Hello,

We build field sprayers and sell them from our catalogue through farm dealers. Contractors who treat terraced and wet plots, where a tractor can't go, keep asking for a six-rotor spraying drone. Please design one for us. We expect to sell 300 a year.

It carries 16 litres of liquid (16 kg) and should spray that out within 6 minutes. It stays up for 0.17 hours on one charge, starting with a full tank and emptying it on the way. Our dealers already stock the battery pack: 44.4 V, 22 Ah, 6.2 kg, 173 x 116 mm and 237 mm tall, with its handle and 150 A plug on top. Please stay near 5 kW in a fully loaded hover. The pack must be changed without tools.

The structure has to take 150 N of lift at every rotor, and a landing with a full tank at three times its weight.

Two people lift it off a pickup, so it should weigh no more than 26 kg with the pack in and the tank empty. One person, without tools, must get it down to 1.2 x 1.1 m on the load bed. The bed cover leaves 0.7 m of height. On stubble we need 100 mm clear under everything but the feet.

The pilot steers by a forward picture, which the spray must not fog. The machine lives with pesticides, liquid fertiliser and dust, and is hosed down every evening. Operators must be able to clear trapped dirt out of the liquid system in the field, with liquid still in the tank.

We aim for a factory cost of 4,500 euros without the pack, and 60,000 euros for all tooling.

Regards

**Design reasoning**

## What the brief asks of each rotor and leg

Take-off mass is planned at 23.2 kg ready to fly plus 16 kg of liquid, 39.2 kg. The load cases follow:

- Hover: 39.2 × 9.81 / 6 = 64 N per rotor.
- Peak: 150 N per rotor, 400 mm outside the arm's hinge, so 60 N m there.
- Landing at three times the weight: 39.2 × 9.81 × 3 / 4 = 288 N per leg, if shared evenly.

A 762 mm propeller makes 64 N at about 3,000 rpm. With the shafts on a 1,640 mm circle, neighbours stand 820 mm apart and the discs clear each other by 58 mm. That makes the machine 1.73 m wide over the pods and 2.40 m over the turning blades, so the arms must fold.

## Fitting 1.7 m of aircraft onto a load bed

| Choice | Taken | Alternative | Why it loses |
|---|---|---|---|
| Fold | Downward, at about half the arm | Sideways | Side and rear hinges are 386 mm apart; a motor 400 mm from its hinge lands on the next hinge |
| Tank | Dropped through the frame | Hung below it | 16 L on the same plan needs 350 mm below the plates; outlet and filter would end about 40 mm above ground |
| Battery | Upright behind the tank, sunk into the frame | Standing on the deck | 536 + 237 = 773 mm, over the 700 allowed |
| Arm tube | 7075, 35 x 1.2 | Carbon, 35 x 2 | Saves only about 0.13 kg over 3.5 m of tube, and costs more |
| Canopy | Vacuum-formed | Injection-moulded | A mould this large would take most of the tooling money |

The fold pins lie 484 mm above the floor. A folded pod reaches 447 mm down and hangs 37 mm clear, which settles the arm height of 510 mm. Folded, with foam holders on the blades, the machine covers about 1.06 x 0.94 m.

The tank's centre lies about 15 mm from the rotor circle's centre, so emptying it shifts the balance little. Its head rests on the upper plate, and two tabs steady its waist.

## A hinge that lift closes

The pin lies 26 mm below the tube's axis and the joint faces bear above it. Lift closes the joint. At 60 N m the pin takes at least 60,000 / 39.5 = 1.5 kN, and the latch takes none of it. The latch only holds the arm's weight and landing shocks.

A lever and pull rod form an over-centre toggle. Disc springs under the rod's head keep about 720 N on it, an estimate to be tested. A sprung hook holds the lever down. The folded arm lands on a polyurethane buffer.

The harness crosses the hinge 20 mm above the pin, so folding asks for 20 × π/2 = 31 mm of lead. A coil in the outer tube holds 39 mm of slack.

## Arm roots beside a large hole

The side arm is the worst case. Its outer clamp's face is 630 mm from the rotor: 150 N × 0.63 m = 94 N m. On a section modulus of 1,041 mm³ that is 91 MPa, against a yield of about 500 MPa for 7075-T6.

The two clamps stand 39 mm apart, so the outer cap is pulled up with 2.6 kN and the inner clamp pressed down with 2.45 kN. Two 2 mm plates sandwich the clamps. The tank opening cuts both plates, so a channel before and one behind it join them, and an angle stiffens each side of the lower one.

## Motors and propellers

| | Needed | Given |
|---|---|---|
| Hover torque | 2.2 N m | 3 N m rated |
| Torque at 150 N | 5.1 N m | 6 N m peak |
| Speed at 150 N | 4,500 rpm | needs 48 V at the pod; at 44.4 V about 3,900 rpm and 110 N |

The motor drives the propeller directly. A reducer would add gears to six places that are hosed down. Two 12 x 24 x 6 sealed bearings, 23 mm apart between centres, carry the shaft. Lift pulls it upward, onto a circlip under the lower bearing.

Air enters under the pod, passes controller and stator, and is flung out by channels in the bell. Water can follow it, so the windings are resin-coated and the controller is potted. Blades fold on bolts and are fitted in pairs matched by their moment about the shaft.

## Getting 16 litres out, and not onto the camera

Four nozzles of 0.8 L/min at 3 bar empty the tank in 16 / 3.2 = 5 minutes. A 5 L/min pump feeds them. They hang under the side and rear motors; the front arms have none, because the camera looks out between them. Each stalk hangs in a rubber root that gives when it is knocked.

A quarter-turn tap under the sump comes before the line filter. With it shut, the filter bowl screws off while the tank stays full. The bowl is also the lowest item on the body, at 122 mm.

## Legs

Each side is one 20 x 1.5 tube, bent into two legs and a skid. The front foot stands 160 mm from its fixing in plan: 288 N × 160 mm / 375 mm³ = 123 MPa, without counting the crossbars' help. On two legs it would be 246 MPa, close to the 276 MPa yield of unwelded 6061-T6. Welding softens 6061, so the gear is aged after welding, which restores it only in part. The leg frame must be worked out for that landing, and its tube thickened if it falls short.

## Materials and processes at 300 a year

| Pieces | Material | Process | What it asks of the shape |
|---|---|---|---|
| Plates, hatch | 6061 sheet | Laser | Flat, rounded corners |
| Brackets, tray, bulkheads | 5052 sheet | Laser, brake | Inside bend radius of one thickness |
| Root clamps, sockets, pods | 6061 | Milled | Corners to suit the cutter |
| Latch levers, hub yokes | 7075 | Milled | As above |
| Motor bases, bells | 6061 | Turned | Bearing seats on one axis |
| Landing gear | 6061 tube | Bent, notched, welded | One bend radius per tube |
| Tank | HDPE | Rotation-moulded; neck and outlet spin-welded | Even 3 mm wall |
| Canopy | ASA | Vacuum-formed, routed | 5° draft on its sides |
| Blades | PA6-GF30 | Injection-moulded on brass eyes | Two hands, two moulds |
| Battery collar | PA12 | Nylon powder printing | No tool |

Moulds are kept to pieces that need them. Stators, magnet rings, controllers, pump, nozzles, radar, camera, radio, fittings and screws are bought.

## Current, leads and hoses

Hover draws about 5,000 / 44.4 = 113 A. Two 7 mm leads run to a heavy-copper board between the plates, with one 90 A outlet per arm. Each arm's power and signal leads share a 10 mm sleeve inside the tube. Rubber boots at its ends keep the sleeve off dowel and rivet. Hoses stay outside, tied under the arms, so a leak doesn't run into the tubes. The radio's aerials hang from the rear crossbar, below the pack and most of the liquid.

## Order of assembly and service

1. Weld, age, drill and coat the gear; add pump, camera and radar.
2. Build up the lower plate and bolt it to the gear.
3. Lay each finished arm on its dowel and cap it.
4. Fit the board and plug in the arms while the frame is open.
5. Close the upper plate; fit collar, hatch and controls.
6. Drop in the tank; connect filter, hoses and nozzles.
7. Fit canopy, propellers and battery.

With the canopy off, a hatch on four screws gives access to the motor plugs later. To change the pack, two straps and one plug come off.

## Check against the brief

| Target | Verdict |
|---|---|
| 16 L | To be tested: about 16.2 L up to the filler neck's underside (waist 12.2, head 3.1, hopper 0.9), but wall and shrinkage can take the 0.2 L to spare; measure the first mouldings, and raise the head if they hold less than 16 L |
| Empty in 6 min | Met: 5 min at rated nozzle flow |
| 0.17 h | To be tested: 977 Wh × 0.85 / 5,000 W = 0.166 h at full mass; the emptying tank adds the margin |
| 5 kW hover | To be tested: 6 × 2.2 N m × 314 rad/s = 4.1 kW at the shafts, before losses |
| Stocked pack, no tools | Met: 1.5 mm clearance each side |
| 150 N per rotor | To be tested: arm tube 91 MPa; plates around the opening need a load test |
| Landing at 3 × weight | Not shown: leg 123 MPa on four legs, 246 MPa on two; after the frame's calculation, flanges and welds need a drop test |
| 26 kg | To be tested: planned at 23.2 kg; the first machine must be weighed |
| 1.2 x 1.1 m folded, by hand | Met: 1.06 x 0.94 m |
| 0.7 m high | Met: 635 mm |
| 100 mm clear | Met: 122 mm, counting the skids as feet |
| Clear picture | To be tested: nearest nozzles about 300 mm behind the camera |
| Chemicals, dust, hosing | Not met yet: motors are open to air and hinges unsealed, which must be tested; the power board still needs a coating and its plugs a seal, neither in the model yet |
| Dirt cleared with liquid aboard | Met: tap shut, filter bowl off |
| 4,500 and 60,000 euros | Not costed yet, which must be done before release; served by aluminium tubes, sheet parts, the formed canopy and the rotation-moulded tank |

Still open: at 44.4 V total thrust is 660 N, 1.7 times the full weight, and falls with the pack. Steering in wind with a full tank must be proven in flight; if it is too weak, propeller or winding must change. A folded front pod stops about one degree short of the foot's foam. One pack and one plug feed all six motors, and a plug held by friction alone could shake loose and drop the whole machine, up to 39.2 kg. That risk I don't accept: a 20 mm hook-and-loop strap runs behind the plug and round the front leg of the pack's handle, and opens by hand. The leads pass through an eye in it that is too small for the plug, so the strap stays with the machine. Before release it must be tested under vibration.

design.py (build123d, millimetres) builds the pieces and their assembly, and ends with product, the parts list, where each made piece names the folder of its shop programs. Its other words: bodies: what moves as one, the first standing still; joins: how the copies of a body hold; joints: a tree, each at 0 in the pose drawn; stops: copies that meet at the end of a range; loops: pins that close a linkage; springs: their two ends; cables: drawn only; order: each copy with the way it comes from, and how far; show: about six seconds of the product at work; beside: lies by the product; carries: the load of its use; yearly: how many are made in a year; spec: the ratings, loads, sizes and flows of such a product; drives: what moves each axis; tools: tool points with their payload; balances: it walks, flies, swims or balances. Part 1 of 5:

FILE: design.py
"""Agricultural spraying hexacopter: 16 L tank, six folding arms, four nozzles. The nose points to -y."""

import functools
import math

from build123d import *


# Layout
ARM_Z = 510  # arm axes above the floor
ROTOR_CIRCLE = 1640
OUTER_ARM = 400  # from the hinge's joint face to the rotor shaft
FRONT_HEADING, REAR_HEADING = 63, 66  # of the arms, from +x
ARM_NAMES = ["front right", "right", "rear right", "rear left", "left", "front left"]
HEADINGS = [-FRONT_HEADING, 0, REAR_HEADING, 180 - REAR_HEADING, 180, 180 + FRONT_HEADING]
PROPELLER_ANGLES = [25, 89, -18, 21, 90, -27]
FRONT_ARMS, SPRAY_ARMS = [0, 5], [1, 2, 3, 4]
CW_ARMS, CCW_ARMS = [0, 2, 4], [1, 3, 5]
CLEAR = {3: 3.4, 4: 4.5, 5: 5.5}  # clearance holes
PITCH = {3: 0.5, 4: 0.7, 5: 0.8}

TUBE_D, TUBE_WALL = 35, 1.2
TUBE_SEAT_D = TUBE_D + 0.2  # in the sockets, before they are pinched; EN 754-7 tube is up to 0.15 over
LONG_TUBE, SHORT_TUBE, OUTER_TUBE = 274, 194, 337
# A rubber boot in each end of an arm grips its harness, and holds it in the middle of the tube, clear of dowel and rivet
BOOT_WALL, BOOT_SKIRT, BOOT_THROAT, BOOT_L, BOOT_PRESS, BOOT_GRIP = 2, 5, 14, 30, 0.2, 0.6
LEAD_SLEEVE = 10  # the harness of one motor
RIVET_HOLE, RIVET_GRIP = {3: 3.1, 4: 4.1}, 4.2  # blind rivets fill their holes, and so clock sockets and pod on the tubes

# Arm hinge: x runs out along the arm from the joint face
SOCKET_D, SOCKET_L, FLANGE_T = 40, 66, 11
CABLE_BORE, CABLE_EDGE = 30, 0.8
FLANGE_TOP, FLANGE_BOTTOM, CUTTER_R = 13.5, -17, 2.6  # the flange's edges beside its lugs; inside corners
FOLD_HOLE, LEVER_HOLE, LATCH_HOLE = 6.03, 5.1, 7  # reamed
FOLD_PIN_Z, KNUCKLE_R, TONGUE_W, HEEL = -26, 6, 20, 6.5
FOLD_BUSH, FOLD_WASHER = (6.04, 8, 6), (5.3, 10, 1)  # bore, outside, length; the bushes stand in the tongue
SIDE_PLAY = 0.1
FORK_CHEEK, FORK_BOTTOM, FORK_TIP_W = -33, -46, 24  # the fork tapers down to back the buffer
BUFFER, HEEL_SLOPE = HEEL - FOLD_PIN_Z - SOCKET_D / 2, 7  # the folded arm lands on a buffer; 10 degrees on, its heel meets the fork
FACE_RELIEF = 0.4  # the joint bears below the rod only, so the latch also takes up the fold pin's play
LUG_W, LUG_R, ROD_SLOT, ROD_SLOT_Z = 22, 5.5, 5.4, 17
TRUNNION_AT, LEVER_AT, EYE_AT = (-5.5, 25), (5.5, 25.6), (45, 25)  # (x, z): the eye lies 4 degrees past dead centre
# The pull rod is a cap screw through disc springs and the lever's swivel into the trunnion; a set screw locks it.
# Turned 0.7 turn past snug, it presses the springs 0.5: 720 N, which holds the arm at 6 g, and still 590 N after 0.1 of wear.
DISC, DISC_CONE, DISCS_NESTED, DISC_LAYERS = (4.2, 8, 0.4), 0.075, 4, 4  # DIN 2093 A8; the cone as fitted, 0.2 when free
DISC_PACK = DISC_LAYERS * (DISCS_NESTED * DISC[2] + DISC_CONE)
LATCH_PIN_D, LATCH_PIN_EDGE, ROD_SEAT, ROD_SEAT_W, ROD_HOLE = LATCH_HOLE - 0.1, 0.4, 2.5, 10, 4.1
LEVER_W, LEVER_END, LEVER_TOP, LEVER_TIP_T, LEVER_SLOT, LEVER_SLOT_END = 33, 66, 31, 2.2, 8.6, 61
LEVER_BRIDGE, LEVER_WAIST = 27, LEVER_AT[1] - 1  # the fork's end; the underside between pivot and eye
# The safety catch is a hook over the lever's bridge. Its pivot lies outboard of its nose, so a rising lever draws it further in, onto its heel.
# It bears 2 kN; the thumb presses it back with 5 N, and the closing lever cams it aside
CATCH_AT, CATCH_PIN, CATCH_PIN_HOLE, CATCH_HOLE, CATCH_PRESS = (30.5, 21.7), (2, LUG_W), 1.98, 2.1, 20  # the press in degrees
CATCH_W, CATCH_SLOT, CATCH_HUB, CATCH_HEEL, CATCH_TOE, CATCH_R, CATCH_PLAY = 15.8, 5.2, 2.3, 4, 8, 1.6, 0.6
CATCH_NECK, CATCH_NOSE, CATCH_PAD, CATCH_PAD_Z = (21.2, 25.2), 29, (15, 22.5), (27.2, 37.5)  # along the arm, from and to; the thumb pad's bottom and top
CATCH_EARS, CATCH_FLOOR, CATCH_POCKET_END = (33.5, 24.2), 19.2, 38  # the socket's ears: end and top; the pocket between them
CATCH_SPRING, CATCH_SPRING_FREE, CATCH_SPRING_COILS = (0.4, 3.5, 11), 14.5, 10  # wire, outside, fitted length
CATCH_SPRING_AT, CATCH_SPRING_SEAT = (18.5, 5.25, CATCH_FLOOR - 1), 3.7
TRUNNION_L, SWIVEL_L, SWIVEL_PLAY = LUG_W - 0.4, LEVER_W - 0.4, 0.2
SOCKET_RIVET_X = 35
PINCH_XS, PINCH_Z, PINCH_W, PINCH_L, PINCH_BLEND, PINCH_ROOT_R = (32, 56), -24, 14, 9, 8.5, 3.2
SLIT, SLIT_FROM, SLIT_SAW, SLIT_DEPTH = 1.6, 12, 50, 11
GUIDE_BORE, GUIDE_FROM, GUIDE_RIM = 24, 1, (32, 1.5)  # a nylon bush in each socket keeps the leads off its edges
FOLD_PLAY, LEVER_FOLDED = 0.1, 195.5  # the lever swings over as the arm drops by 90 degrees
HEEL_STOP, FOOT_STOP = (100, 210), (91, 196.8)  # arm and lever at the very end; a front pod meets the foam of a foot before its heel lands

# Pod and motor: the origin lies on the rotor shaft, level with the arm's axis
POD_D, POD_H, POD_BORE, POD_FLOOR, POD_PAD_D, POD_PAD = 94, 20, 87, 2, 40, 5
POD_CAVITY_D, POD_BEVEL, POD_RIM = 82, 4.5, 1.5
POD_END, POD_NECK, TUBE_END, CABLE_BORE_END, POD_BLEND = -90, -62, -50, -38, 30
EAR_W, EAR_T, EAR_Y, CLAMP_SCREW_XS, CLAMP_GAP, CLAMP_END = 54, 7, 23.5, (-79, -69), 0.5, -47
EAR_FROM, CLAMP_EAR_T, CLAMP_SLOT, CLAMP_HOLE = -84, 3.5, (22, 3.4), 2.5
POD_RIVET_X = sum(CLAMP_SCREW_XS) / 2  # under the neck
BASE_SCREW_R, BOSS_R = 39, 4.5
# Cooling air comes in under the pod, passes the controller, the base's windows and the stator, and is flung out by channels in the bell
VENTS, POD_VENT_R, POD_VENT_D, WINDOW_R, WINDOW_D = 6, 32, 10, 27, 12
FAN_CHANNELS, FAN_CHANNEL_W, FAN_BORE, FAN_Z, FAN_TOP = 12, 12, 60, 32, 36.3
BELL_D, BASE_SPIGOT, BASE_TOP, BASE_RECESS_D = 90, 1.5, 4, 70
TOWER_D, STATOR_SEAT_D, TOWER_TOP, LOWER_BEARING_Z = 30, 36, 30, 1  # inside of the motor
SHAFT_D, BEARING_D, BEARING_W, INNER_RING_D, BEARING_SHOULDER = 12, 24, 6, 15.8, 21  # 6901-2RS
BEARING_SEAT_D, JOURNAL_D = BEARING_D + 0.02, SHAFT_D + 0.008  # H7 and k5: the lower outer ring is bonded, the upper one floats
WAVE_WASHER, WAVE_T = (20, 23.6, 1.4), 0.25  # bore, outside and fitted height; 3 high when free
SHAFT_RELIEF, SPACER_BORE = (11.8, 9.5, 21.5), 12.1  # diameter, from and to; the spacer stands between the inner rings
SHAFT_SEAT_D, SHAFT_HEAD_D, SHAFT_HEAD_T, SHAFT_END = 15.5, 18, 2, -2
SHAFT_PRESS = 0.055  # in the bell
CIRCLIP_GROOVE, CIRCLIP_T, GROOVE_W, END_PLAY = 11.5, 1, 1.3, 0.1  # DIN 471 12 x 1; the groove runs on under the bearing
GROOVE_Z = LOWER_BEARING_Z - END_PLAY - CIRCLIP_T
STATOR_D, STATOR_Z, STATOR_H, STATOR_SLOTS, MAGNETS, COIL_HEAD = 81, 8, 20, 36, 40, 2.5
RING_BORE, MAGNET_BORE, RING_Z, RING_TOP = 86, 82, 5, 34
BELL_EDGE, BELL_TOP, BELL_FLAT_D, BELL_SPIGOT, BELL_HUB_T = 38, 43, 48, 3, 6
COIL_BORE = 49
ESC, PHASE_PLUG, PHASE_PLUG_AT, PHASE_PITCH = (68, 40, 10), (19, 10, 5), (22.5, -9), 5  # the motor's plug stands in the controller's top
SHAFT_CAP = (25, 27, 5.5)  # bore, outside, height; it keeps the phase leads' service loop off the shaft and its circlip
# Balance, grade G6.3 at 3000 rpm: 20 um on a rotor of 0.53 kg, 10 g mm in all. The bell with its shaft and magnets is spun and trimmed with putty
# to 3 g mm. Blades are paired by their moment about the shaft within 5 g mm, and the built propeller is trimmed with washers to 3 g mm
BLADE_MATCH, PUTTY, TRIM_X, TRIM_WASHER = 5, (2.5, 30), 45.5, (3.2, 7, 0.5)  # the putty's height and angle; each washer gives 5 g mm

# Propeller
PROPELLER_D, PIVOT_X, HUB_R, HUB_WAIST = 762, 39, 11, 17
HUB_SCREWS = [(x, y) for x in (-8, 8) for y in (-16, 16)]
HUB_FOOT, HUB_FOOT_T, YOKE_T, HUB_POST_D, HUB_PLATE_T, HUB_HOLE = (26, 41), 4, 10, 16, 3, 6
HUB_SLOT_X, HUB_SLOT, HUB_PILOT_D, HUB_PILOT_DEPTH = 20, (17, 6), SHAFT_HEAD_D + 0.05, SHAFT_HEAD_T + 0.3
HUB_GAP, ROOT_T, BUSH_D, WASHER_D, WASHER_T = 10, 7.8, 8, 18, 0.5
EYE_R, EYE_T, ROOT_NOSE, ROOT_DRAFT, GATE_FLAT = 14, 5.8, (8, 10), 0.05, 0.2  # the blade's solid root; its nose: place and radius
EYE_BUSH_D, EYE_BORE = 11, BUSH_D + 0.1  # a brass spool is moulded in, and the washers bear on its flanges
CUSHION_T, CUSHION_SEAT = 4, (WASHER_D + 1, 2)  # it sets the blade's friction
CUSHION_SQUEEZE = CUSHION_T + 2 * WASHER_T + ROOT_T - HUB_GAP - CUSHION_SEAT[1]  # more than the stack strays
YOKE_TOP = BELL_TOP + YOKE_T
BLADE_Z = YOKE_TOP + HUB_GAP - WASHER_T - ROOT_T / 2
BLADE_L = PROPELLER_D / 2 - PIVOT_X
# from the pivot: station, leading edge, trailing edge, thickness, pitch angle, rise
BLADE_ROWS = [(7, 10, -10, 4.8, 0, 0), (20, 15, -12.5, 5.2, 4, -0.5), (38, 19, -17, 5, 14, 0), (60, 22, -28, 4.4, 19, 0), (85, 24, -34, 4.4, 19, 0.5),
              (115, 26, -33, 4.3, 17, 1),
              (150, 26, -29, 4, 14, 2), (200, 24, -23, 3.5, 11, 4), (250, 20, -17, 2.9, 9, 5.5), (300, 14, -11, 2.3, 8, 7.5), (346, 7, -7, 1.6, 7, 9)]
TRAILING_EDGE_T, CAMBER, TIP_R = 0.8, 0.04, 8
BLADE_FOLD = (-143.5, 136)  # until the root meets the hub
# A foam holder is pushed onto each outer tube for transport, and takes both blades; in flight they lie aside
HOLDER, HOLDER_FOOT, HOLDER_R, HOLDER_GRIP, HOLDER_THROAT = (104, 114, 20), 30, 8, 1, 24
HOLDER_SLOT, HOLDER_SLOT_AT, HOLDER_NOTCH_D, HOLDER_NOTCH_PITCH = (38, 5), (24, 65), 4, 9
HOLDER_ROWS, STOW = (190, 310, 430), 93

# Nozzle stalk
ROOT_FLANGE_D, ROOT_FLANGE_T, ROOT_D, ROOT_L, ROOT_SCREW_R = 40, 3.6, 22, 48, 15
ROOT_SPACER, ROOT_RING_T, ROOT_GRIP = (6, 3), 1.5, 0.6  # the ring squeezes the flange down to the spacers
STALK_GROOVE = (14.6, 4, -3)  # diameter, width and top; the root's bead snaps into it
STALK_D, STALK_WALL, STALK_TOP, STALK_L, STALK_WINDOW = 16, 2.5, -42, 100, (26, 8.4)
STALK_WINDOW_Z = -44  # from the stalk's top
STALK_THREAD, STALK_PITCH, STALK_TAP, NOZZLE_STUD = 12, 1, 15, 12  # M12 x 1
BARB_D, BARB_L, BARB_BORE, FERRULE = 5, 12, 3, (9.6, 10, 1)  # the hose is crimped onto the nozzle's tail before it goes up the stalk
NOZZLE_L, VALVE_Z, VALVE_L, NOZZLE_CAP_D, NOZZLE_CAP_L = 36, -14, 36, 28, 27
HOSE_D, COUPLER_AT, COUPLER_SLOPE, COUPLER_L = 8, (-44, -43), 45, 28
TIE_XS = {1: (-200, -100), 2: (-140, -100), 3: (-140, -100), 4: (-193, -160)}  # the inner ties; each outer arm has two more
OUTER_TIE_XS, TIE_W, TIE_T, HOSE_Z = (84, 280), 3.6, 1.2, -(TUBE_D + HOSE_D) / 2 - 0.2

PLATE_T, CLAMP_BAR, CLAMP_W, CLAMP_T, CLAMP_BOLT_Y = 2, 24, 55, 15, 22.5
CLAMP_H = CLAMP_BAR + CLAMP_GAP / 2
CAP_EAR_Z, CAP_CROWN_W, DECK_SCREW_Y = 16, 35, 13  # each root cap has its own screws, under the upper plate
ROOT_PIN, ROOT_PIN_HOLE = (3, 10), 2.98  # a dowel in each arm's inner clamp sets the tube's roll and depth
LOWER_Z, UPPER_Z = ARM_Z - CLAMP_H - PLATE_T, ARM_Z + CLAMP_H
DECK_Z = UPPER_Z + PLATE_T
LEG_X = 161  # the legs are bolted up into the outer front and rear clamps
LOWER_OUTLINE = [(70, -280), (140, -243), (194, -220), (194, 150), (150, 215), (100, 260)]
DECK_FRONT, DECK_BACK = -247, 122.8
UPPER_OUTLINE = [(110, DECK_FRONT), (139, -239), (191, -213), (191, 143), (150, 168), (137, 165), (116, DECK_BACK)]
# A hatch roofs the power board and carries the controls. With its aerial leads pulled it tips forward, and bares the motor plugs; shut, it keeps them in
HATCH, HATCH_T, HATCH_R, HATCH_OPENING, HATCH_SCREW_X, HATCH_SCREW_YS = (244, 98), 1.5, 8, (170, 95), 116, (-234, -156)
HATCH_Z = DECK_Z + HATCH_T
PLATE_WINDOWS = [(160, -82, 40, 66), (166, 56, 28, 28)]  # x, y, width, length
# A channel before and behind the tank joins the plates, so that the upper one can't buckle under the arms' lift
BULKHEAD_L, BULKHEAD_T, BULKHEAD_FLANGE, BULKHEAD_GAUGE, BULKHEAD_XS = 176, 1.5, 19, 13, (-81, -27, 27, 81)
LEAD_X, LEAD_CLIP_YS, LEAD_CLIP, LEAD_CLIP_MOUTH = 118, (-96, 50), (15, 1.4, 12, 15.5, 21.5), 6  # bundle, band, width, screw, end
LEAD_Z = UPPER_Z - LEAD_CLIP[0] / 2 - LEAD_CLIP[1]
GROMMET_Y, GROMMET, GROMMET_LIP = -256, (24, 30, 37), 2.2  # bore, hole, outside
SMALL_GROMMET, AERIAL_X, AERIAL_Y, DECK_GROMMET_Y = (8, 12, 15), 128, 215, -140  # where the aerials' leads pass the plates
EDGE_STRIP, LEAD_STRIP, LEAD_STRIP_X, OPENING_STRIP = 136, 22, 100, 190
SIDE_RAIL, SIDE_RAIL_WALL, SIDE_RAIL_L, SIDE_RAIL_AT = (15, 25), 2, 276, (119, -40)  # an angle under the lower plate
SIDE_RAIL_GAUGE, SIDE_RAIL_BOLTS = 9, (-130, -80, 0, 80, 130)
# On each side two bolts of the rail carry a clip for the rear arm's harness and, on a spacer, one for the side arm's
P_CLIP, HARNESS_CLIP_YS, HARNESS_SPACER, LOOM = (9, 2, 1, 6.5, 11), (-120, -40), (4.3, 8, 15), 7  # width, lined band, legs; from bundle to screw and end
BRACKET_YS, BRACKET_W, BRACKET_SCREW_X, BRACKET_SCREW_Y, CANOPY_SCREW_Z = (-135, 95), 18, 186, 4.5, 497
CLINCH_HOLE, CANOPY_HOLE, CANOPY_WASHER = 4.2, 5, (3.2, 9, 0.8)  # the canopy may grow and shrink under its washers
BATTERY, BATTERY_Y, BATTERY_TOP = (173, 116, 237), 184, 516  # 12S 22 Ah
HANDLE, HANDLE_BAR, HANDLE_R = (92, 32), (20, 9), 8  # the opening for a gloved hand, over the pack's centre of mass; the bar's section
TRAY_T, HANGER_W, HANGER_WINDOW, TRAY_END, TRAY_LIP, TRAY_PLAY, TRAY_SCREW_X, TRAY_SCREW_Y = 1.5, 80, (150, 44), 106, (60, 14), 1.5, 98, 28
TRAY_FLARE = (11, 30)  # length and angle of the lips' lead-in
BAY_T, BAY_PLAY, BAY_FLARE, BAY_RIM, BAY_TONGUE_W, BAY_SCREW, BAY_TAB = 1.5, 0.2, (6, 10), 502, 120, (100, 48), (10, 2)  # the pack's funnel
STRAP_X, STRAP_W, STRAP_T, STRAP_SLOT, BATTERY_PLUG = 111, 25, 1.5, (28, 4), (55, 150, 526)
# A strap ties the plug to the pack's handle: its width, the eye for the leads, and what it spans: socket's and plug's length, and their width
PLUG_STRAP_W, PLUG_STRAP_EYE, PLUG_STRAP_SPAN = 20, (21, 13), (20, 24, 36)
BOARD, BOARD_T, BOARD_R, BOARD_Y, BOARD_HOLES, STANDOFF = (130, 84), 2, 4, -203, (34, 16), 10
BOARD_Z = LOWER_Z + PLATE_T + STANDOFF
MOTOR_SOCKET_X, MOTOR_SOCKET_YS = 50, (28, 0, -28)  # front, side and rear arm; they stand upright, with 18 for a finger between the plugs
AUX_SOCKETS = [(-16, -33), (16, -33)]  # pump, power module
BATTERY_PADS, WIRE_HOLE = [(14, 28), (-14, 28)], 5.5
XT90_PITCH, XT90_PIN, XT30_PITCH, XT30_PIN = 10.9, 5, 5, 1.8
SOCKET_PLACES = [(s * MOTOR_SOCKET_X, y) for s, ys in ((1, MOTOR_SOCKET_YS), (-1, MOTOR_SOCKET_YS[::-1])) for y in ys]  # in the order of the arms
CONTROLLER_AT, POWER_MODULE_AT, ANTENNA_AT, RECEIVER_AT = (0, -185), (84, -208), (-72, -196), (84, -168)
CONTROLLER, PAD_T, POWER_MODULE, RECEIVER = (80, 54, 19), 3, (54, 34, 15), (50, 28, 13)
ANTENNA_D, ANTENNA_H, ANTENNA_FOOT, ANTENNA_STEM = 52, 14, (36, 3), (12, 20)  # it stands close under the bonnet, level with the tank's brow
SIGNAL_PLUG, SIGNAL_PITCH, SIGNAL_Z = (8, 5, 7), 6, HATCH_Z + 9
COAX_PLUG, COAX_PIN, COAX_XS = (4, 4, 5), (2.4, 3), (4, 16)  # MMCX, in the radio's top
PAD, PAD_R = (76, 50), 4
XT90, XT90_HOOD, XT30 = (21, 10, 16), 20, (10.2, 5.2, 10)
MANIFOLD, MANIFOLD_Y, MANIFOLD_SCREW_X, MANIFOLD_PORT = (52, 30, 24), -182, 18, (7, 14)

# Canopy
CANOPY_T, CANOPY_Z, CANOPY_HALF, CANOPY_DRAFT, CANOPY_R = 2, 470, 203, 5, 6
# y, bonnet's height, rail's height and half width, shoulder's height and inner edge
CANOPY_ROWS = [(-330, 577, 585, 134, 549, 152), (-220, 577, 585, 137, 549, 155), (-110, 577, 585, 143, 549, 161), (0, 572, 579, 154, 549, 170),
               (90, 562, 568, 166, 549, 179), (165, 549, 554, 172, 546, 182), (230, 526, 531, 173, 523, 183), (295, 499, 504, 173, 496, 183)]
BONNET_HALF, RAIL_INNER = 102, 111
NOSE_XS, NOSE_STEP = [0, 40, 80, 115, 140, 165, 195, 230], 10
# height, and y at each of NOSE_XS: lip, chin, the ledge's edge and its root, brow
NOSE_ROWS = [(450, (-317, -314, -304, -288, -273, -262, -258, -255)), (491, (-313, -310, -300, -284, -268, -255, -250, -246)),
             (523, (-296, -292, -283, -273, -262, -251, -245, -241)), (526, (-283, -279, -271, -263, -256, -248, -242, -238)),
             (594, (-224, -223, -220, -217, -213, -210, -207, -203))]
LEDGE_TURN, LEDGE_DROPS = (110, 170), (0, 0, 21, 16, 0)  # between these x the ledge turns down to the arches, and runs out
CREASE_SHARES = (0.06, 0.06, 0.2, 0.03)  # of each face between two rows, what the creases' rounding takes
TAIL_Y, TAIL_CORNER_Y = 282, 160
ARCH_D, OPENING_PLAY, BATTERY_OPENING_W, BATTERY_OPENING_R, BATTERY_OPENING_END = 43, 2.5, 226, 14, 250
TANK_SEAL, TANK_SEAL_SQUEEZE, TANK_SEAL_END = (12, 15), 3.5, 100  # under the opening's edge, it sheds spills onto the canopy
LIP = [(0, 477), (38, 477), (48, 469), (72, 469), (118, 488), (165, 488)]  # the nose's lower edge (x, z)
LIP_BACK, LIP_R = -238, 11
LAMP_Z, LAMP_D = 491, 8

# Tank
TANK_T, TANK_W, TANK_FRONT, TANK_BACK, TANK_R, TANK_EDGE, TANK_SMALL_R, TANK_ROOT_R = 3, 244, -142, 112, 28, 10, 6, 2
WAIST_W, WAIST_FRONT, WAIST_BACK, WAIST_R, TANK_KNEE = 212, -128, 100, 20, 268
TANK_SLOPE, TANK_BROW, TANK_STEP, TANK_TOP, TANK_BEVEL = 10, 581, (-16, 12), 619, (598, 106)  # the bevel: from this height to this half width
HOPPER, HOPPER_Z, SUMP_Y, SUMP_D, SUMP_Z, OUTLET_D = (84, 70), 226, -46, 52, 208, 28  # underside
SPOUT_D, SPOUT_PITCH, SPOUT_L, SPOUT_BORE, SPOUT_FLANGE, SPOUT_RELIEF = 33.25, 2.309, 19, 22, (40, 4), (30, 4)  # G1, spin-welded under the sump
OUTLET_SEAL, COLLAR_T, SWIVEL_NUT = (21, 30, 2), 3, (38, 18)
# The outlet's tap shuts the tank off, or drains it. The line filter after it is cleaned with the tap shut
TAP_D, TAP_PLUG_D, TAP_STEM_D, TAP_PORT, TAP_FLOOR, TAP_LEVER, TAP_STOP, TAP_PLAY = 26, 18, 8, 10, 3, (32, 6, 10), (10, 3), 0.04
FILTER_L, FILTER_D, FILTER_BORE, FILTER_HEAD, FILTER_THREAD, BOWL_L, SCREEN = 56, 32, 8, 10, (28, 1.5, 8), 36, (14, 17)  # thread: size, pitch, length
GRIP_W, GRIP_SPAN, GRIP_TOP = 26, (0, 96), 635
NECK_Y, NECK_D, NECK_H, NECK_PITCH = -72, 104, 22, 3
NECK_BORE, NECK_HOLE, NECK_SPIGOT, THREAD_END = 90, 96, 4, 2  # under the cap
STRAINER_SEAT, STRAINER_L = (93, 2), 60
CAP_D, CAP_H, CAP_TOP_T, CAP_RIM, CAP_RIBS, GASKET_T, VENT_Y, VENT_HOLE = 110, 25, 2.5, 2, 36, 2, 28, 8
CAP_DIMPLE = (8, 0.6)
CAP_CORE_D, CAP_RUN_OUT, NECK_NOSE = 100.6, 5, (100, 4)  # the thread's core, and the plain ends beside the gasket
GASKET_D, GASKET_BORE, GASKET_SQUEEZE = CAP_CORE_D + 0.8, NECK_BORE, 0.35
INSERT_Y, INSERT_Z, INSERT_AF, INSERT_L, INSERT_HEAD = -62, 294, 9, 12, 2  # blind inserts, moulded in behind a whole wall
THIN_SEAL_T, SEAL_SHARE = 1, 0.8  # flat seals are tightened to this share of their thickness

# Landing gear
LEG_D, LEG_WALL, LEG_BEND, LEG_KNEE_Z, SKID_X, LEG_SPLAY = 20, 1.5, 50, 440, 246, (136, 95)  # front and rear
SLEEVE_D, SLEEVE_RUN = 36, 45
FOOT_T, FOOT_R, FOOT_END_R = 5, 15, 7
BAR_D, BAR_WALL, CROSSBAR_Z, RAIL_X, RAIL_Z, RAIL_ANGLE, RAIL_BEND = 16, 1.5, 322, 124, 280, 40, 40
CROSSBAR_WALL = 3  # bolts go through it
REAR_BAR_Z, COMPASS_X, COMPASS, COMPASS_TAP = 250, -155, (30, 24, 18), 11  # the rear crossbar carries the compass, far from the motors' current
# Two dipoles hang from the rear crossbar, below the plates, the pack and the water, and so see the pilot from every side
AERIAL, AERIAL_TAB, SMA_D, SMA_PITCH, SMA_HOLE, SMA_L, SMA_NUT = (10, 108), (16, 2), 6.35, 0.706, 6.7, 11, (8, 1.6)  # RP-SMA, 1/4-36
SHEET_T, TAB_W, TAB_END, CLIP_SCREW_X, TAB_SLOT = 2, 50, 152, 15, 5  # the slots take up what moulding and welding leave
SHELF_W, SHELF_BACK_W, SHELF_BACK, SHELF_DROP, SHELF_BOLT_X, SHELF_NOTCH = 108, 78, 40, 30, 44, (30, 5)
PUMP_Y, PUMP_DROP, PUMP_SCREW_X, PUMP_PORT_X, PUMP_MOTOR_D, PUMP_L = 30, 25, 34, 40, 44, 100  # from the crossbar and the shelf
LENS_D, CLIP_T, ELBOW_L, METER_L, OUTLET_DROP, OUTLET_L = 22, 1.5, 14, 34, 19, 26
MAIN_HOSE_D, INLET_X, OUTLET_X, PORT_DROP, OUTLET_HEADING = 12, 86, 62, 30, -136
PUSH_IN = 10  # how deep a stem stands in a push-in fitting
CAMERA, CAMERA_DROP, CAMERA_SCREW, LAMP_X = (100, 26, 32), 17, (38, -22), 31
RADAR_X, RADAR, RADAR_FLANGE, RADAR_RISE, RADAR_SCREW, RADAR_BOLT_X, RADAR_BEVEL = -101, (68, 22, 58), 86, -6, (39, 14), 16, 3


def tan(degrees):
    return math.tan(math.radians(degrees))


def cos(degrees):
    return math.cos(math.radians(degrees))


def sin(degrees):
    return math.sin(math.radians(degrees))


def both_sides(points):
    """A closed outline from the points of its right half."""
    return [*points, *[(-x, y) for x, y in reversed(points) if x]]


def spot(place, x=0, y=0, z=0):
    return (place * Pos(x, y, z)).position


def way(place, x, y, z):
    return (spot(place, x, y, z) - place.position).normalized()


MOTORS = [Pos(ROTOR_CIRCLE / 2 * cos(60 * k - 60), ROTOR_CIRCLE / 2 * sin(60 * k - 60), ARM_Z) * Rot(Z=a) for k, a in enumerate(HEADINGS)]
HINGES = [m * Pos(-OUTER_ARM) for m in MOTORS]
ROTORS = [Pos(m.position) * Rot(Z=a) for m, a in zip(MOTORS, PROPELLER_ANGLES)]
FRONT_LEG, REAR_LEG = [(HINGES[k].position.X - LEG_X) / cos(HEADINGS[k]) for k in (0, 2)]
CLAMP_STATIONS = [(FRONT_LEG, 194), (237, 276), (REAR_LEG, 254)]  # inward from the hinge: front, side, rear
CLAMPS = [h * Pos(-s) for h, pair in zip(HINGES, CLAMP_STATIONS + CLAMP_STATIONS[::-1]) for s in pair]
CLAMP_BOLTS = [c * Pos(0, y) for c in CLAMPS for y in (-CLAMP_BOLT_Y, CLAMP_BOLT_Y)]
DECK_SCREWS = [c * Pos(0, y) for c in CLAMPS for y in (-DECK_SCREW_Y, DECK_SCREW_Y)]
LEG_CLAMPS, SIDE_CLAMPS = [0, 4, 6, 10], [2, 8]  # the outer clamps
FRONT, REAR = 0, 1
KNEES = [Vector(LEG_X, CLAMPS[k].position.Y, LEG_KNEE_Z) for k in LEG_CLAMPS[:2]]
HEELS = [Vector(SKID_X, knee.Y + s * splay, SLEEVE_D / 2) for knee, splay, s in zip(KNEES, LEG_SPLAY, (-1, 1))]
LEG_WAYS = [(heel - knee).normalized() for knee, heel in zip(KNEES, HEELS)]
HOOP = [Vector(LEG_X, KNEES[FRONT].Y, LOWER_Z - 1), KNEES[FRONT], *HEELS, KNEES[REAR], Vector(LEG_X, KNEES[REAR].Y, LOWER_Z - 1)]  # the right one


def on_leg(end, z):
    """The axis of a right leg at that height."""
    return KNEES[end] + LEG_WAYS[end] * ((z - LEG_KNEE_Z) / LEG_WAYS[end].Z)


CROSSBAR, REAR_BAR = Pos(0, on_leg(FRONT, CROSSBAR_Z).Y, CROSSBAR_Z), Pos(0, on_leg(REAR, REAR_BAR_Z).Y, REAR_BAR_Z)
NECK = Pos(0, NECK_Y, TANK_BROW + (NECK_Y - TANK_FRONT) * tan(TANK_SLOPE)) * Rot(X=TANK_SLOPE)
CAP_SEAT = NECK * Pos(0, 0, NECK_H + GASKET_T - GASKET_SQUEEZE)
UP, DOWN = (Align.CENTER, Align.CENTER, Align.MIN), (Align.CENTER, Align.CENTER, Align.MAX)


# ---------------------------------------------------------------- canopy, tank and cap


def inset(points, by):
    """An open run of points, moved to its right-hand side."""
    normals = [Vector(b[1] - a[1], a[0] - b[0]).normalized() for a, b in zip(points, points[1:])]
    shifts = [(a + b) * (by / (1 + a.dot(b))) for a, b in zip(normals[:1] + normals, normals + normals[-1:])]
    return [(p[0] + s.X, p[1] + s.Y) for p, s in zip(points, shifts)]


def canopy_side(z):
    return CANOPY_HALF - (z - CANOPY_Z) * tan(CANOPY_DRAFT)


NOSE_LINES = [Edge.make_spline([Vector(x, y, z) for x, y in points], parameters=[-x for x, _ in points])
              for z, ys in NOSE_ROWS for points in [both_sides(list(zip(NOSE_XS, ys))[::-1])]]


def nose_side(x, wall=0):
    """The nose's section (y, z), from the lip up to the brow."""
    turn = min(max((abs(x) - LEDGE_TURN[0]) / (LEDGE_TURN[1] - LEDGE_TURN[0]), 0), 1)
    at = [line.geom_adaptor().Value(-x) for line in NOSE_LINES]
    across = NOSE_LINES[1].geom_adaptor().DN(-x, 1).Y()
    return inset([(p.Y(), p.Z() - drop * sin(90 * turn) ** 2) for p, drop in zip(at, LEDGE_DROPS)], wall * math.hypot(1, 0.8 * across))


@functools.cache
def canopy_body(wall=0):
    """The canopy as a solid; with a wall, the room inside it, which is also the forming tool."""
    bottom, top = NOSE_ROWS[0][0], NOSE_ROWS[-1][0]
    with BuildPart() as plan:  # nose and cheeks, then the tail
        for x in range(-NOSE_XS[-1], NOSE_XS[-1] + 1, NOSE_STEP):
            line = [Vector(p) for p in nose_side(x, wall)]
            flats = [(a + (b - a) * share, b + (a - b) * share) for a, b, share in zip(line, line[1:], CREASE_SHARES)]
            with BuildSketch(Plane.YZ.offset(x)):
                with BuildLine():
                    Polyline(flats[-1][0], line[-1], (2 * TAIL_Y, top), (2 * TAIL_Y, bottom), line[0], flats[0][1])
                    for before, crease, after in zip(flats, line[1:], flats[1:]):
                        Bezier(before[1], crease, after[0])
                    for flat in flats[1:-1]:
                        Line(*flat)
                make_face()
        loft()
        for z in (bottom - 10, top + 10):
            lean = (z - CANOPY_Z) * tan(CANOPY_DRAFT) + wall
            half, corner = NOSE_XS[-1] - 1, TAIL_CORNER_Y - 1.4 * lean
            with BuildSketch(Plane.XY.offset(z)):
                with BuildLine():
                    ThreePointArc((-half, corner), (0, TAIL_Y - lean), (half, corner))
                    Polyline((half, corner), (half, -2 * TAIL_Y), (-half, -2 * TAIL_Y), (-half, corner))
                make_face()
        loft(mode=Mode.INTERSECT)
    with BuildPart() as body:  # bonnet, rails, shoulders and sides
        for y, bonnet, rail, rail_x, shoulder, shoulder_x in CANOPY_ROWS:
            half = inset([(0, bonnet), (BONNET_HALF, bonnet), (RAIL_INNER, rail), (rail_x, rail), (shoulder_x, shoulder),
                          (canopy_side(shoulder - 1), shoulder - 1), (canopy_side(bottom + 5), bottom + 5)], wall)[1:]
            with BuildSketch(Plane.XZ.offset(-y)) as row:
                Polygon(*both_sides(half[::-1]), align=None)
                for (x, z), sense in zip(half, (-1, 1, 1, -1, 1)):
                    fillet([v for v in row.vertices() if abs(abs(v.X) - x) < 0.01 and abs(v.Y - z) < 0.01],
                           CANOPY_R - CANOPY_T / 2 + sense * (CANOPY_T / 2 - wall))
        loft()
        add(plan.part, mode=Mode.INTERSECT)
        rims = [e for e in body.edges(Select.NEW) if e.bounding_box().max.Z > CANOPY_Z]
        for end in (-1, 1):  # round the brow, then the tail
            fillet([e for e in rims if end * e.center().Y > 0], CANOPY_R - wall)
    return body.part


ARCHES = [h * Pos(-s) for h, s in zip(HINGES, (120, 220, 170, 170, 220, 120))]  # where each arm passes the canopy
ARCH_REACH = 34
TANK_OPENING = (TANK_W + 2 * OPENING_PLAY, TANK_BACK - TANK_FRONT + 2 * OPENING_PLAY)
TANK_Y, WAIST_Y = (TANK_FRONT + TANK_BACK) / 2, (WAIST_FRONT + WAIST_BACK) / 2
CANOPY_SCREWS = [Pos(s * canopy_side(CANOPY_SCREW_Z), y, CANOPY_SCREW_Z) * Rot(Y=s * (90 - CANOPY_DRAFT)) for s in (1, -1) for y in BRACKET_YS]
LAMP = Pos(0, TAIL_Y - (LAMP_Z - CANOPY_Z) * tan(CANOPY_DRAFT), LAMP_Z) * Rot(X=CANOPY_DRAFT - 90)


def canopy_opening():
    with BuildSketch() as opening:
        with Locations((0, TANK_Y)):
            RectangleRounded(*TANK_OPENING, TANK_R + OPENING_PLAY)
        with Locations((0, BATTERY_OPENING_END)):  # the battery bay
            RectangleRounded(BATTERY_OPENING_W, BATTERY_OPENING_END - TANK_BACK + 2 * TANK_R, BATTERY_OPENING_R, align=(Align.CENTER, Align.MAX))
    return opening.sketch


def lip_outline():
    """What is trimmed off under the nose, seen from the front."""
    with BuildSketch() as lip:
        Polygon(*both_sides([(LIP[-1][0], CANOPY_Z - 3 * LIP_R), *LIP[:0:-1]]), align=None)
        fillet([v for v in lip.vertices() if v.Y > CANOPY_Z], LIP_R)
    return lip.sketch


def make_canopy():
    with BuildPart() as canopy:
        add(canopy_body())
        add(canopy_body(CANOPY_T), mode=Mode.SUBTRACT)
        split(bisect_by=Plane.XY.offset(CANOPY_Z))
        extrude(Pos(0, 0, LOWER_Z) * canopy_opening(), amount=150, mode=Mode.SUBTRACT)
        for arch in ARCHES:
            with BuildSketch(Plane(spot(arch, z=-ARCH_D), x_dir=(0, 0, 1), z_dir=way(arch, 1, 0, 0))):
                SlotCenterToCenter(2 * ARCH_D, ARCH_D)
            extrude(amount=ARCH_REACH, both=True, mode=Mode.SUBTRACT)
        extrude(Plane.XZ.offset(-LIP_BACK) * lip_outline(), amount=100, dir=(0, -1, 0), mode=Mode.SUBTRACT)
        with Locations(*CANOPY_SCREWS):
            Cylinder(CANOPY_HOLE / 2, 4 * CANOPY_T, mode=Mode.SUBTRACT)
        with Locations(LAMP):
            Cylinder(LAMP_D / 2, 4 * CANOPY_T, mode=Mode.SUBTRACT)
    return canopy.part


def make_tank_seal():
    """A sponge strip stuck under the canopy, round the tank's front and sides."""
    with BuildPart() as strip:
        with BuildSketch(Plane.XY.offset(DECK_Z)):
            with Locations((0, TANK_Y)):
                for grow, mode in ((TANK_SEAL[0] - TANK_SEAL_SQUEEZE, Mode.ADD), (-TANK_SEAL_SQUEEZE, Mode.SUBTRACT)):
                    RectangleRounded(TANK_W + 2 * grow, TANK_BACK - TANK_FRONT + 2 * grow, TANK_R + grow, mode=mode)
            with Locations((0, TANK_SEAL_END)):
                Rectangle(2 * TANK_W, TANK_W, align=(Align.CENTER, Align.MIN), mode=Mode.SUBTRACT)
        extrude(amount=TANK_TOP - DECK_Z)
        add(canopy_body(CANOPY_T), mode=Mode.INTERSECT)
        add(Pos(0, 0, -TANK_SEAL[1]) * canopy_body(CANOPY_T), mode=Mode.SUBTRACT)
    return strip.part


INSERTS = [Pos(s * WAIST_W / 2, INSERT_Y, INSERT_Z) * Rot(Y=s * 90) for s in (1, -1)]


@functools.cache
def tank_body(wall=0):
    """The tank as it leaves the mould; with a wall, the room inside it."""
    with BuildPart() as tank:
        with BuildSketch(Plane.XY.offset(DECK_Z + wall)):  # the head, which rests on the upper plate
            with Locations((0, TANK_Y)):
                RectangleRounded(TANK_W - 2 * wall, TANK_BACK - TANK_FRONT - 2 * wall, TANK_R - wall)
        extrude(amount=GRIP_TOP - DECK_Z)
        crown = inset([(TANK_FRONT - 10, TANK_BROW - 10 * tan(TANK_SLOPE)), (TANK_STEP[0], TANK_BROW + (TANK_STEP[0] - TANK_FRONT) * tan(TANK_SLOPE)),
                       (TANK_STEP[1], TANK_TOP), (TANK_BACK + 10, TANK_TOP)], wall)
        with BuildSketch(Plane.YZ) as side:
            Polygon((crown[0][0], ARM_Z), (crown[-1][0], ARM_Z), *crown[::-1], align=None)
            fillet(side.vertices().sort_by_distance(crown[1])[0], TANK_R + wall)
            fillet(side.vertices().sort_by_distance(crown[2])[0], TANK_R - wall)
        extrude(amount=TANK_W, both=True, mode=Mode.INTERSECT)
        fillet([e for e in tank.edges() if e.bounding_box().min.Z > TANK_BROW - 2 * TANK_T
                and abs(e.center().X) + abs(e.center().Y - TANK_Y) > TANK_W / 2 - TANK_R], TANK_EDGE - wall)
        with BuildSketch(Plane.XZ) as front:
            bevel = inset([(0, TANK_TOP), (TANK_BEVEL[1], TANK_TOP), (TANK_W / 2, TANK_BEVEL[0]), (TANK_W / 2, ARM_Z)], wall)
            Polygon(*both_sides(bevel[:0:-1]), align=None)
            fillet([v for v in front.vertices() if v.Y > DECK_Z], 1.5 * TANK_EDGE - wall)
        extrude(amount=TANK_W, both=True, mode=Mode.INTERSECT)
        fillet(tank.faces().sort_by(Axis.Z)[0].edges(), TANK_SMALL_R - wall)
        with BuildPart() as waist:  # waist and hopper, which hang through the frame
            for z, y, width, length, shrink in [(DECK_Z + 10, WAIST_Y, WAIST_W, WAIST_BACK - WAIST_FRONT, 0),
                                                (TANK_KNEE + 0.55 * wall, WAIST_Y, WAIST_W, WAIST_BACK - WAIST_FRONT, 0),
                                                (HOPPER_Z + wall, SUMP_Y, *HOPPER, -0.7 * wall)]:
                with BuildSketch(Plane.XY.offset(z)):
                    with Locations((0, y)):
                        RectangleRounded(width - 2 * (wall + shrink), length - 2 * (wall + shrink), WAIST_R - wall - shrink)
            loft(ruled=True)
            fillet(waist.edges().group_by(Axis.Z)[2], TANK_EDGE - wall)
        roots = [e for e in tank.edges() if abs(e.center().Z - DECK_Z - wall) < 0.01 and waist.part.distance_to(e @ 0.5) < 0.01]
        fillet(roots, TANK_ROOT_R + wall)
        with BuildPart(mode=Mode.PRIVATE) as sump:
            with Locations((0, SUMP_Y, SUMP_Z + wall)):
                Cylinder(SUMP_D / 2 - wall, 30, align=UP)
            fillet(sump.faces().sort_by(Axis.Z)[0].edges(), TANK_SMALL_R - wall)
        with BuildPart(mode=Mode.PRIVATE) as grip:
            with Locations((0, sum(GRIP_SPAN) / 2, GRIP_TOP - wall)):
                Box(GRIP_W - 2 * wall, GRIP_SPAN[1] - GRIP_SPAN[0] - 2 * wall, 50, align=DOWN)
            fillet(grip.edges(), TANK_EDGE - wall)
        for boss in (sump, grip):
            add(boss.part)
            fillet(tank.edges(Select.NEW), TANK_ROOT_R + wall)
        with BuildPart(mode=Mode.PRIVATE) as pocket:  # the wall closes round each insert
            with BuildSketch():
                RegularPolygon(INSERT_AF / 2, 6, major_radius=False)
            extrude(amount=-INSERT_L)
            if wall:
                offset(amount=wall)
        with Locations(*INSERTS):
            add(pocket.part, mode=Mode.SUBTRACT)
    return tank.part


def make_tank():
    with BuildPart() as tank:
        add(tank_body())
        add(tank_body(TANK_T), mode=Mode.SUBTRACT)
        with Locations(NECK):
            Cylinder(NECK_HOLE / 2, 4 * TANK_T, mode=Mode.SUBTRACT)
        with Locations((0, SUMP_Y, SUMP_Z)):
            Cylinder(OUTLET_D / 2, 4 * TANK_T, mode=Mode.SUBTRACT)
    return tank.part


NECK_OUTSIDE = [(NECK_NOSE[0] / 2 - 0.5, NECK_H), (NECK_NOSE[0] / 2, NECK_H - 0.5), (NECK_NOSE[0] / 2, NECK_H - NECK_NOSE[1]),
                (NECK_D / 2, NECK_H - NECK_NOSE[1] - 1), (NECK_D / 2, 0)]
NECK_INSIDE = [(STRAINER_SEAT[0] / 2, NECK_H), (STRAINER_SEAT[0] / 2, NECK_H - STRAINER_SEAT[1]), (NECK_BORE / 2, NECK_H - STRAINER_SEAT[1]),
               (NECK_BORE / 2, -NECK_SPIGOT)]
NECK_PILOT = [(NECK_HOLE / 2 - 1, -NECK_SPIGOT), (NECK_HOLE / 2 - 0.2, 0.8 - NECK_SPIGOT), (NECK_HOLE / 2 - 0.2, 0), (NECK_D / 2, 0)]


def make_tank_neck():
    return turned(*NECK_INSIDE[::-1], *NECK_OUTSIDE[:-1], *NECK_PILOT[::-1])


def make_filler_strainer():
    """A basket that hangs in the neck; z = 0 lies on its seat. The mesh in its windows is not drawn."""
    with BuildPart() as basket:
        rim, top, low = STRAINER_SEAT[0] / 2 - 0.3, NECK_BORE / 2 - 0.5, NECK_BORE / 2 - 8
        add(turned((0, -STRAINER_L), (low, -STRAINER_L), (top, 0), (rim, 0), (rim, 1.5), (top - 1.2, 1.5), (low - 1, 1.2 - STRAINER_L),
                   (0, 1.2 - STRAINER_L)))
        with PolarLocations(low + 3, 12):
            with Locations((0, 0, -0.6 * STRAINER_L)):
                Box(16, 14, 0.6 * STRAINER_L, mode=Mode.SUBTRACT)
    return basket.part


def make_filler_cap():
    """z = 0 is the face that presses the gasket."""
    with BuildPart() as cap:
        top, skirt = CAP_TOP_T + CAP_RIM, CAP_TOP_T + CAP_RIM - CAP_H
        with BuildSketch(Plane.XZ) as section:
            Polygon((0, 0), (CAP_CORE_D / 2, 0), (CAP_CORE_D / 2 + 0.1, -CAP_RUN_OUT), (NECK_D / 2, -CAP_RUN_OUT), (NECK_D / 2, skirt),
                    (CAP_D / 2 + 0.2, skirt), (CAP_D / 2 - 0.3, top), (CAP_D / 2 - 2.8, top), (CAP_D / 2 - 3.4, CAP_TOP_T),
                    (CAP_DIMPLE[0] / 2, CAP_TOP_T), (CAP_DIMPLE[0] / 4, CAP_TOP_T - CAP_DIMPLE[1]), (0, CAP_TOP_T - CAP_DIMPLE[1]), align=None)
            fillet([v for v in section.vertices() if v.X > 0 and v.Y > -1], 0.8)
        revolve(axis=Axis.Z)
        with PolarLocations(CAP_D / 2 - 0.6, CAP_RIBS):  # grip ribs
            with Locations((0, 0, skirt)):
                Cone(1.8, 1.1, CAP_H - 3, align=UP)
        with Locations((0, VENT_Y)):
            Cylinder(VENT_HOLE / 2, 4 * CAP_TOP_T, mode=Mode.SUBTRACT)
    return cap.part


def ring(bore, outside, height, z=0):
    with BuildPart() as piece:
        with BuildSketch(Plane.XY.offset(z)):
            Circle(outside / 2)
            Circle(bore / 2, mode=Mode.SUBTRACT)
        extrude(amount=height)
    return piece.part


def turned(*points):
    """A round piece from its half section (radius, z)."""
    with BuildPart() as piece:
        with BuildSketch(Plane.XZ):
            Polygon(*points, align=None)
        revolve(axis=Axis.Z)
    return piece.part


def make_cap_gasket():
    return ring(GASKET_BORE, GASKET_D, GASKET_T)


def make_breather():
    with BuildPart() as vent:
        add(turned((1.5, -8), (VENT_HOLE / 2 - 0.5, -8), (VENT_HOLE / 2, -7.5), (VENT_HOLE / 2, 0), (10, 0), (10, 6), (7, 9), (0, 9),
                   (0, 5), (1.5, 5)))
        with Locations(Pos(0, 0, 4) * Rot(Z=30) * Rot(X=90)):  # the spout
            Cylinder(3.2, 21, align=UP)
            Cylinder(2, 16, align=DOWN)  # its tab
            Cylinder(1.2, 21, align=UP, mode=Mode.SUBTRACT)
    return vent.part


# ---------------------------------------------------------------- propeller


def blade_line(row, share):
    """A point of a blade section's mean line: share 0 at the leading edge, 1 at the trailing edge."""
    x, lead, trail, _, angle, rise = row
    y = lead + (trail - lead) * share
    return Vector(x, y, rise + y * tan(angle) + 4 * CAMBER * min(angle / 10, 1) * (lead - trail) * share * (1 - share))


def blade_section(row):
    shares = [0.02, 0.08, 0.18, 0.32, 0.5, 0.68, 0.85, 1]
    halves = [0.3, 0.62, 0.88, 1, 0.93, 0.7, 0.38, 0]
    skin = [[blade_line(row, s) + Vector(0, 0, side * (TRAILING_EDGE_T * (s > 0.1) * (1 - h) + row[3] * h) / 2) for s, h in zip(shares, halves)]
            for side in (1, -1)]
    points = [*skin[0][::-1], blade_line(row, 0), *skin[1]]
    return Wire([Edge.make_spline(points, parameters=list(range(len(points)))), Edge.make_line(points[-1], points[0])])

def root_outline(inset):
    reach, eye, nose = ROOT_NOSE[0], EYE_R - inset, ROOT_NOSE[1] - inset
    lean = math.degrees(math.asin((eye - nose) / reach))
    with BuildSketch() as root:
        with BuildLine():
            flanks = [Line((eye * sin(lean), s * eye * cos(lean)), (reach + nose * sin(lean), s * nose * cos(lean))) for s in (1, -1)]
            ThreePointArc(flanks[0] @ 0, (-eye, 0), flanks[1] @ 0)
            ThreePointArc(flanks[0] @ 1, (reach + nose, 0), flanks[1] @ 1)
        make_face()
        with Locations((GATE_FLAT - eye, 0)):
            Rectangle(1, EYE_R, align=(Align.MAX, Align.CENTER), mode=Mode.SUBTRACT)
    return root.sketch


def make_blade_eye():
    half = [(EYE_BORE / 2, ROOT_T / 2), (WASHER_D / 2, ROOT_T / 2), (WASHER_D / 2, EYE_T / 2), (EYE_BUSH_D / 2, EYE_T / 2)]
    return turned(*half, *[(r, -z) for r, z in half[::-1]])


@functools.cache
def make_blade_ccw():
    with BuildPart() as blade:
        add(Solid.make_loft([blade_section(row) for row in BLADE_ROWS]))
        with BuildSketch() as plan:
            Rectangle(BLADE_L, 100, align=(Align.MIN, Align.CENTER))
            with Locations((BLADE_L - TIP_R, 0)):
                Rectangle(TIP_R, 100, align=(Align.MIN, Align.CENTER), mode=Mode.SUBTRACT)
                Ellipse(TIP_R, 1.5 * TIP_R)
        extrude(amount=30, both=True, mode=Mode.INTERSECT)
        loft([Pos(0, 0, side * EYE_T / 2) * root_outline(abs(side) * ROOT_DRAFT) for side in (-1, 0, 1)], ruled=True)
        Cylinder(EYE_BUSH_D / 2, ROOT_T, mode=Mode.SUBTRACT)
    return blade.part


def make_blade_cw():
    with BuildPart() as blade:
        add(mirror(make_blade_ccw(), Plane.XZ, mode=Mode.PRIVATE))
    return blade.part


def hub_outline():
    with BuildSketch() as bone:
        Rectangle(2 * PIVOT_X, HUB_WAIST)
        with Locations((-PIVOT_X, 0), (0, 0), (PIVOT_X, 0)):
            Circle(HUB_R)
        fillet([v for v in bone.vertices() if abs(abs(v.Y) - HUB_WAIST / 2) < 0.01], 8)
    return bone.sketch


def make_hub_yoke():
    with BuildPart() as yoke:
        extrude(hub_outline(), amount=YOKE_T)
        with BuildSketch():
            RectangleRounded(*HUB_FOOT, 5)
        extrude(amount=HUB_FOOT_T)
        fillet([e for e in yoke.edges().filter_by(Axis.Z) if abs(abs(e.center().X) - HUB_FOOT[0] / 2) < 0.01 and abs(e.center().Y) < HUB_R], CUTTER_R)
        Cylinder(HUB_POST_D / 2, YOKE_T + HUB_GAP, align=UP)
        with BuildSketch():
            with Locations((-HUB_SLOT_X, 0), (HUB_SLOT_X, 0)):
                SlotOverall(*HUB_SLOT)
            with Locations(*HUB_SCREWS):
                Circle(CLEAR[3] / 2)
            with Locations((-PIVOT_X, 0), (PIVOT_X, 0)):
                Circle(5 / 2)  # M5
            with Locations((-TRIM_X, 0), (TRIM_X, 0)):
                Circle(3 / 2)  # M3 for the trim screws
            Circle(HUB_HOLE / 2)
        extrude(amount=YOKE_T + HUB_GAP, mode=Mode.SUBTRACT)
        Cylinder(HUB_PILOT_D / 2, HUB_PILOT_DEPTH, align=UP, mode=Mode.SUBTRACT)  # pilot on the shaft's head
        with Locations((-PIVOT_X, 0, YOKE_T), (PIVOT_X, 0, YOKE_T)):
            Cylinder(CUSHION_SEAT[0] / 2, CUSHION_SEAT[1], align=DOWN, mode=Mode.SUBTRACT)
    return yoke.part


def make_hub_plate():
    with BuildPart() as plate:
        with BuildSketch():
            add(hub_outline())
            with Locations((-HUB_SLOT_X, 0), (HUB_SLOT_X, 0)):
                SlotOverall(*HUB_SLOT, mode=Mode.SUBTRACT)
            with Locations((-PIVOT_X, 0), (PIVOT_X, 0)):
                Circle(CLEAR[5] / 2, mode=Mode.SUBTRACT)
            Circle(HUB_HOLE / 2, mode=Mode.SUBTRACT)
        extrude(amount=HUB_PLATE_T)
    return plate.part


def make_blade_holder():
    """The origin lies on the arm's axis."""
    with BuildPart() as holder:
        with BuildSketch():
            with Locations((0, -HOLDER_FOOT)):
                RectangleRounded(*HOLDER[:2], HOLDER_R, align=(Align.CENTER, Align.MIN))
            Circle((TUBE_D - HOLDER_GRIP) / 2, mode=Mode.SUBTRACT)
            Polygon(*both_sides([(HOLDER_THROAT / 2, 0), (HOLDER_THROAT / 2, -TUBE_D / 2), (TUBE_D / 2, -HOLDER_FOOT)]), align=None, mode=Mode.SUBTRACT)
            with Locations(*[(s * HOLDER_SLOT_AT[0], HOLDER_SLOT_AT[1]) for s in (-1, 1)]):
                SlotOverall(*HOLDER_SLOT, mode=Mode.SUBTRACT)
                with Locations(*[((k - 1.5) * HOLDER_NOTCH_PITCH, HOLDER_SLOT[1] / 2) for k in range(4)]):
                    SlotCenterToCenter(HOLDER_NOTCH_D, HOLDER_NOTCH_D, rotation=90, mode=Mode.SUBTRACT)
        extrude(amount=HOLDER[2])
    return holder.part


# ---------------------------------------------------------------- motor and pod

BASE_SCREWS = [(BASE_SCREW_R * cos(a), BASE_SCREW_R * sin(a)) for a in (45, 135, 225, 315)]
CLAMP_SCREWS = [(x, y) for x in CLAMP_SCREW_XS for y in (-EAR_Y, EAR_Y)]
ROOT_SCREWS = [(0, y) for y in (-ROOT_SCREW_R, ROOT_SCREW_R)]
POD_VENTS = [(POD_VENT_R * cos(a), POD_VENT_R * sin(a)) for a in (-18, 18, 90, 162, 198, 270)]
WINDOWS = [(WINDOW_R * cos(360 * k / VENTS), WINDOW_R * sin(360 * k / VENTS)) for k in range(VENTS)]
UPPER_BEARING_Z = TOWER_TOP - BEARING_W
WAVE_Z, SPACER_Z = UPPER_BEARING_Z - WAVE_WASHER[2], LOWER_BEARING_Z + BEARING_W


def pod_head(end):
    with BuildSketch() as plan:
        Circle(POD_D / 2)
        Rectangle(-end, EAR_W, align=(Align.MAX, Align.CENTER))
        fillet([v for v in plan.vertices() if end < v.X < 0], POD_BLEND)
    return plan.sketch


def pod_outline():
    with BuildSketch() as plan:
        add(pod_head(EAR_FROM))
        with Locations((POD_END, 0)):
            Rectangle(-POD_END, SOCKET_D, align=(Align.MIN, Align.CENTER))
        fillet([v for v in plan.vertices() if abs(v.X - EAR_FROM) < 0.01], CUTTER_R)
    return plan.sketch


def pod_cavity():
    with BuildSketch() as room:
        Circle(POD_CAVITY_D / 2)
        with Locations(*BASE_SCREWS):
            Circle(BOSS_R + 1, mode=Mode.SUBTRACT)
        fillet([v for v in room.vertices() if abs(v.Y) > 1], CUTTER_R + 0.6)
    return room.sketch


def pod_neck():
    """The neck seen along the arm: a half round between two ears."""
    with BuildSketch() as neck:
        Circle(SOCKET_D / 2)
        Rectangle(EAR_W + 2, EAR_T, align=(Align.CENTER, Align.MAX))
        fillet([v for v in neck.vertices() if abs(v.Y + EAR_T) < 0.01 and abs(v.X) < SOCKET_D / 2], 4.2)
    return neck.sketch


def make_pod():
    with BuildPart() as pod:
        extrude(pod_head(2 * POD_END), amount=-POD_H)
        for face, size in ((0, POD_BEVEL), (-1, POD_RIM)):
            chamfer([e for e in pod.faces().sort_by(Axis.Z)[face].edges() if e.bounding_box().max.X > POD_END], size)
        extrude(pod_outline(), amount=-POD_H, mode=Mode.INTERSECT)
        with BuildSketch(Plane.YZ.offset(POD_END)):
            Rectangle(2 * EAR_W, 2 * EAR_W)
            add(pod_neck(), mode=Mode.SUBTRACT)
        extrude(amount=POD_NECK - POD_END, mode=Mode.SUBTRACT)
        Cylinder(POD_BORE / 2, BASE_SPIGOT, align=DOWN, mode=Mode.SUBTRACT)
        extrude(pod_cavity(), amount=POD_FLOOR - POD_H, mode=Mode.SUBTRACT)  # room for the controller
        with Locations((0, 0, -POD_H)):
            Cylinder(POD_PAD_D / 2, POD_PAD, align=UP)
        with Locations(Pos(POD_END) * Rot(Y=90)):
            Cylinder(TUBE_D / 2, TUBE_END - POD_END, align=UP, mode=Mode.SUBTRACT)
            Cylinder(CABLE_BORE / 2, CABLE_BORE_END - POD_END, align=UP, mode=Mode.SUBTRACT)
        with BuildSketch():
            with Locations(*BASE_SCREWS):
                Circle(CLEAR[3] / 2)
            with Locations(*POD_VENTS):
                Circle(POD_VENT_D / 2)
            with Locations((POD_RIVET_X, 0)):
                Circle(RIVET_HOLE[3] / 2)
            with Locations(*CLAMP_SCREWS, *ROOT_SCREWS):
                Circle(3 / 2)  # M3
        extrude(amount=-POD_H, mode=Mode.SUBTRACT)
    return pod.part


def clamp_section():
    with BuildSketch() as section:
        Circle(SOCKET_D / 2)
        with Locations((0, CLAMP_GAP)):
            Rectangle(EAR_W, CLAMP_EAR_T, align=(Align.CENTER, Align.MIN))
            Rectangle(2 * EAR_W, EAR_W, align=(Align.CENTER, Align.MAX), mode=Mode.SUBTRACT)
        Circle(TUBE_D / 2, mode=Mode.SUBTRACT)
        fillet([v for v in section.vertices() if v.Y > 2 * CLAMP_GAP and SOCKET_D / 3 < abs(v.X) < SOCKET_D / 2], 0.8)
    return section.sketch


def clamp_plan():
    """Seen from above, the ears are shorter than the barrel."""
    with BuildSketch() as plan:
        with Locations(((EAR_FROM + POD_NECK) / 2, 0)):
            Rectangle(2 * (CLAMP_END - POD_END), SOCKET_D + 1)
            RectangleRounded(POD_NECK - EAR_FROM, EAR_W, 3)
        fillet([v for v in plan.vertices() if POD_END < v.X < CLAMP_END and abs(v.Y) < SOCKET_D / 2 + 1], CUTTER_R)
    return plan.sketch


def clamp_slots():
    with BuildSketch() as slots:
        with Locations(*[(x, 0) for x in CLAMP_SCREW_XS]):
            SlotOverall(*CLAMP_SLOT, rotation=90)
    return slots.sketch


def make_pod_clamp():
    with BuildPart() as cap:
        extrude(Plane.YZ.offset(POD_END) * clamp_section(), amount=CLAMP_END - POD_END, dir=(1, 0, 0))
        extrude(clamp_plan(), amount=SOCKET_D, mode=Mode.INTERSECT)
        extrude(clamp_slots(), amount=SOCKET_D, mode=Mode.SUBTRACT)
        with Locations(*CLAMP_SCREWS):
            Cylinder(CLEAR[3] / 2, SOCKET_D, mode=Mode.SUBTRACT)
        with Locations((POD_RIVET_X, 0)):
            Cylinder(CLAMP_HOLE / 2, SOCKET_D, align=UP, mode=Mode.SUBTRACT)
    return cap.part
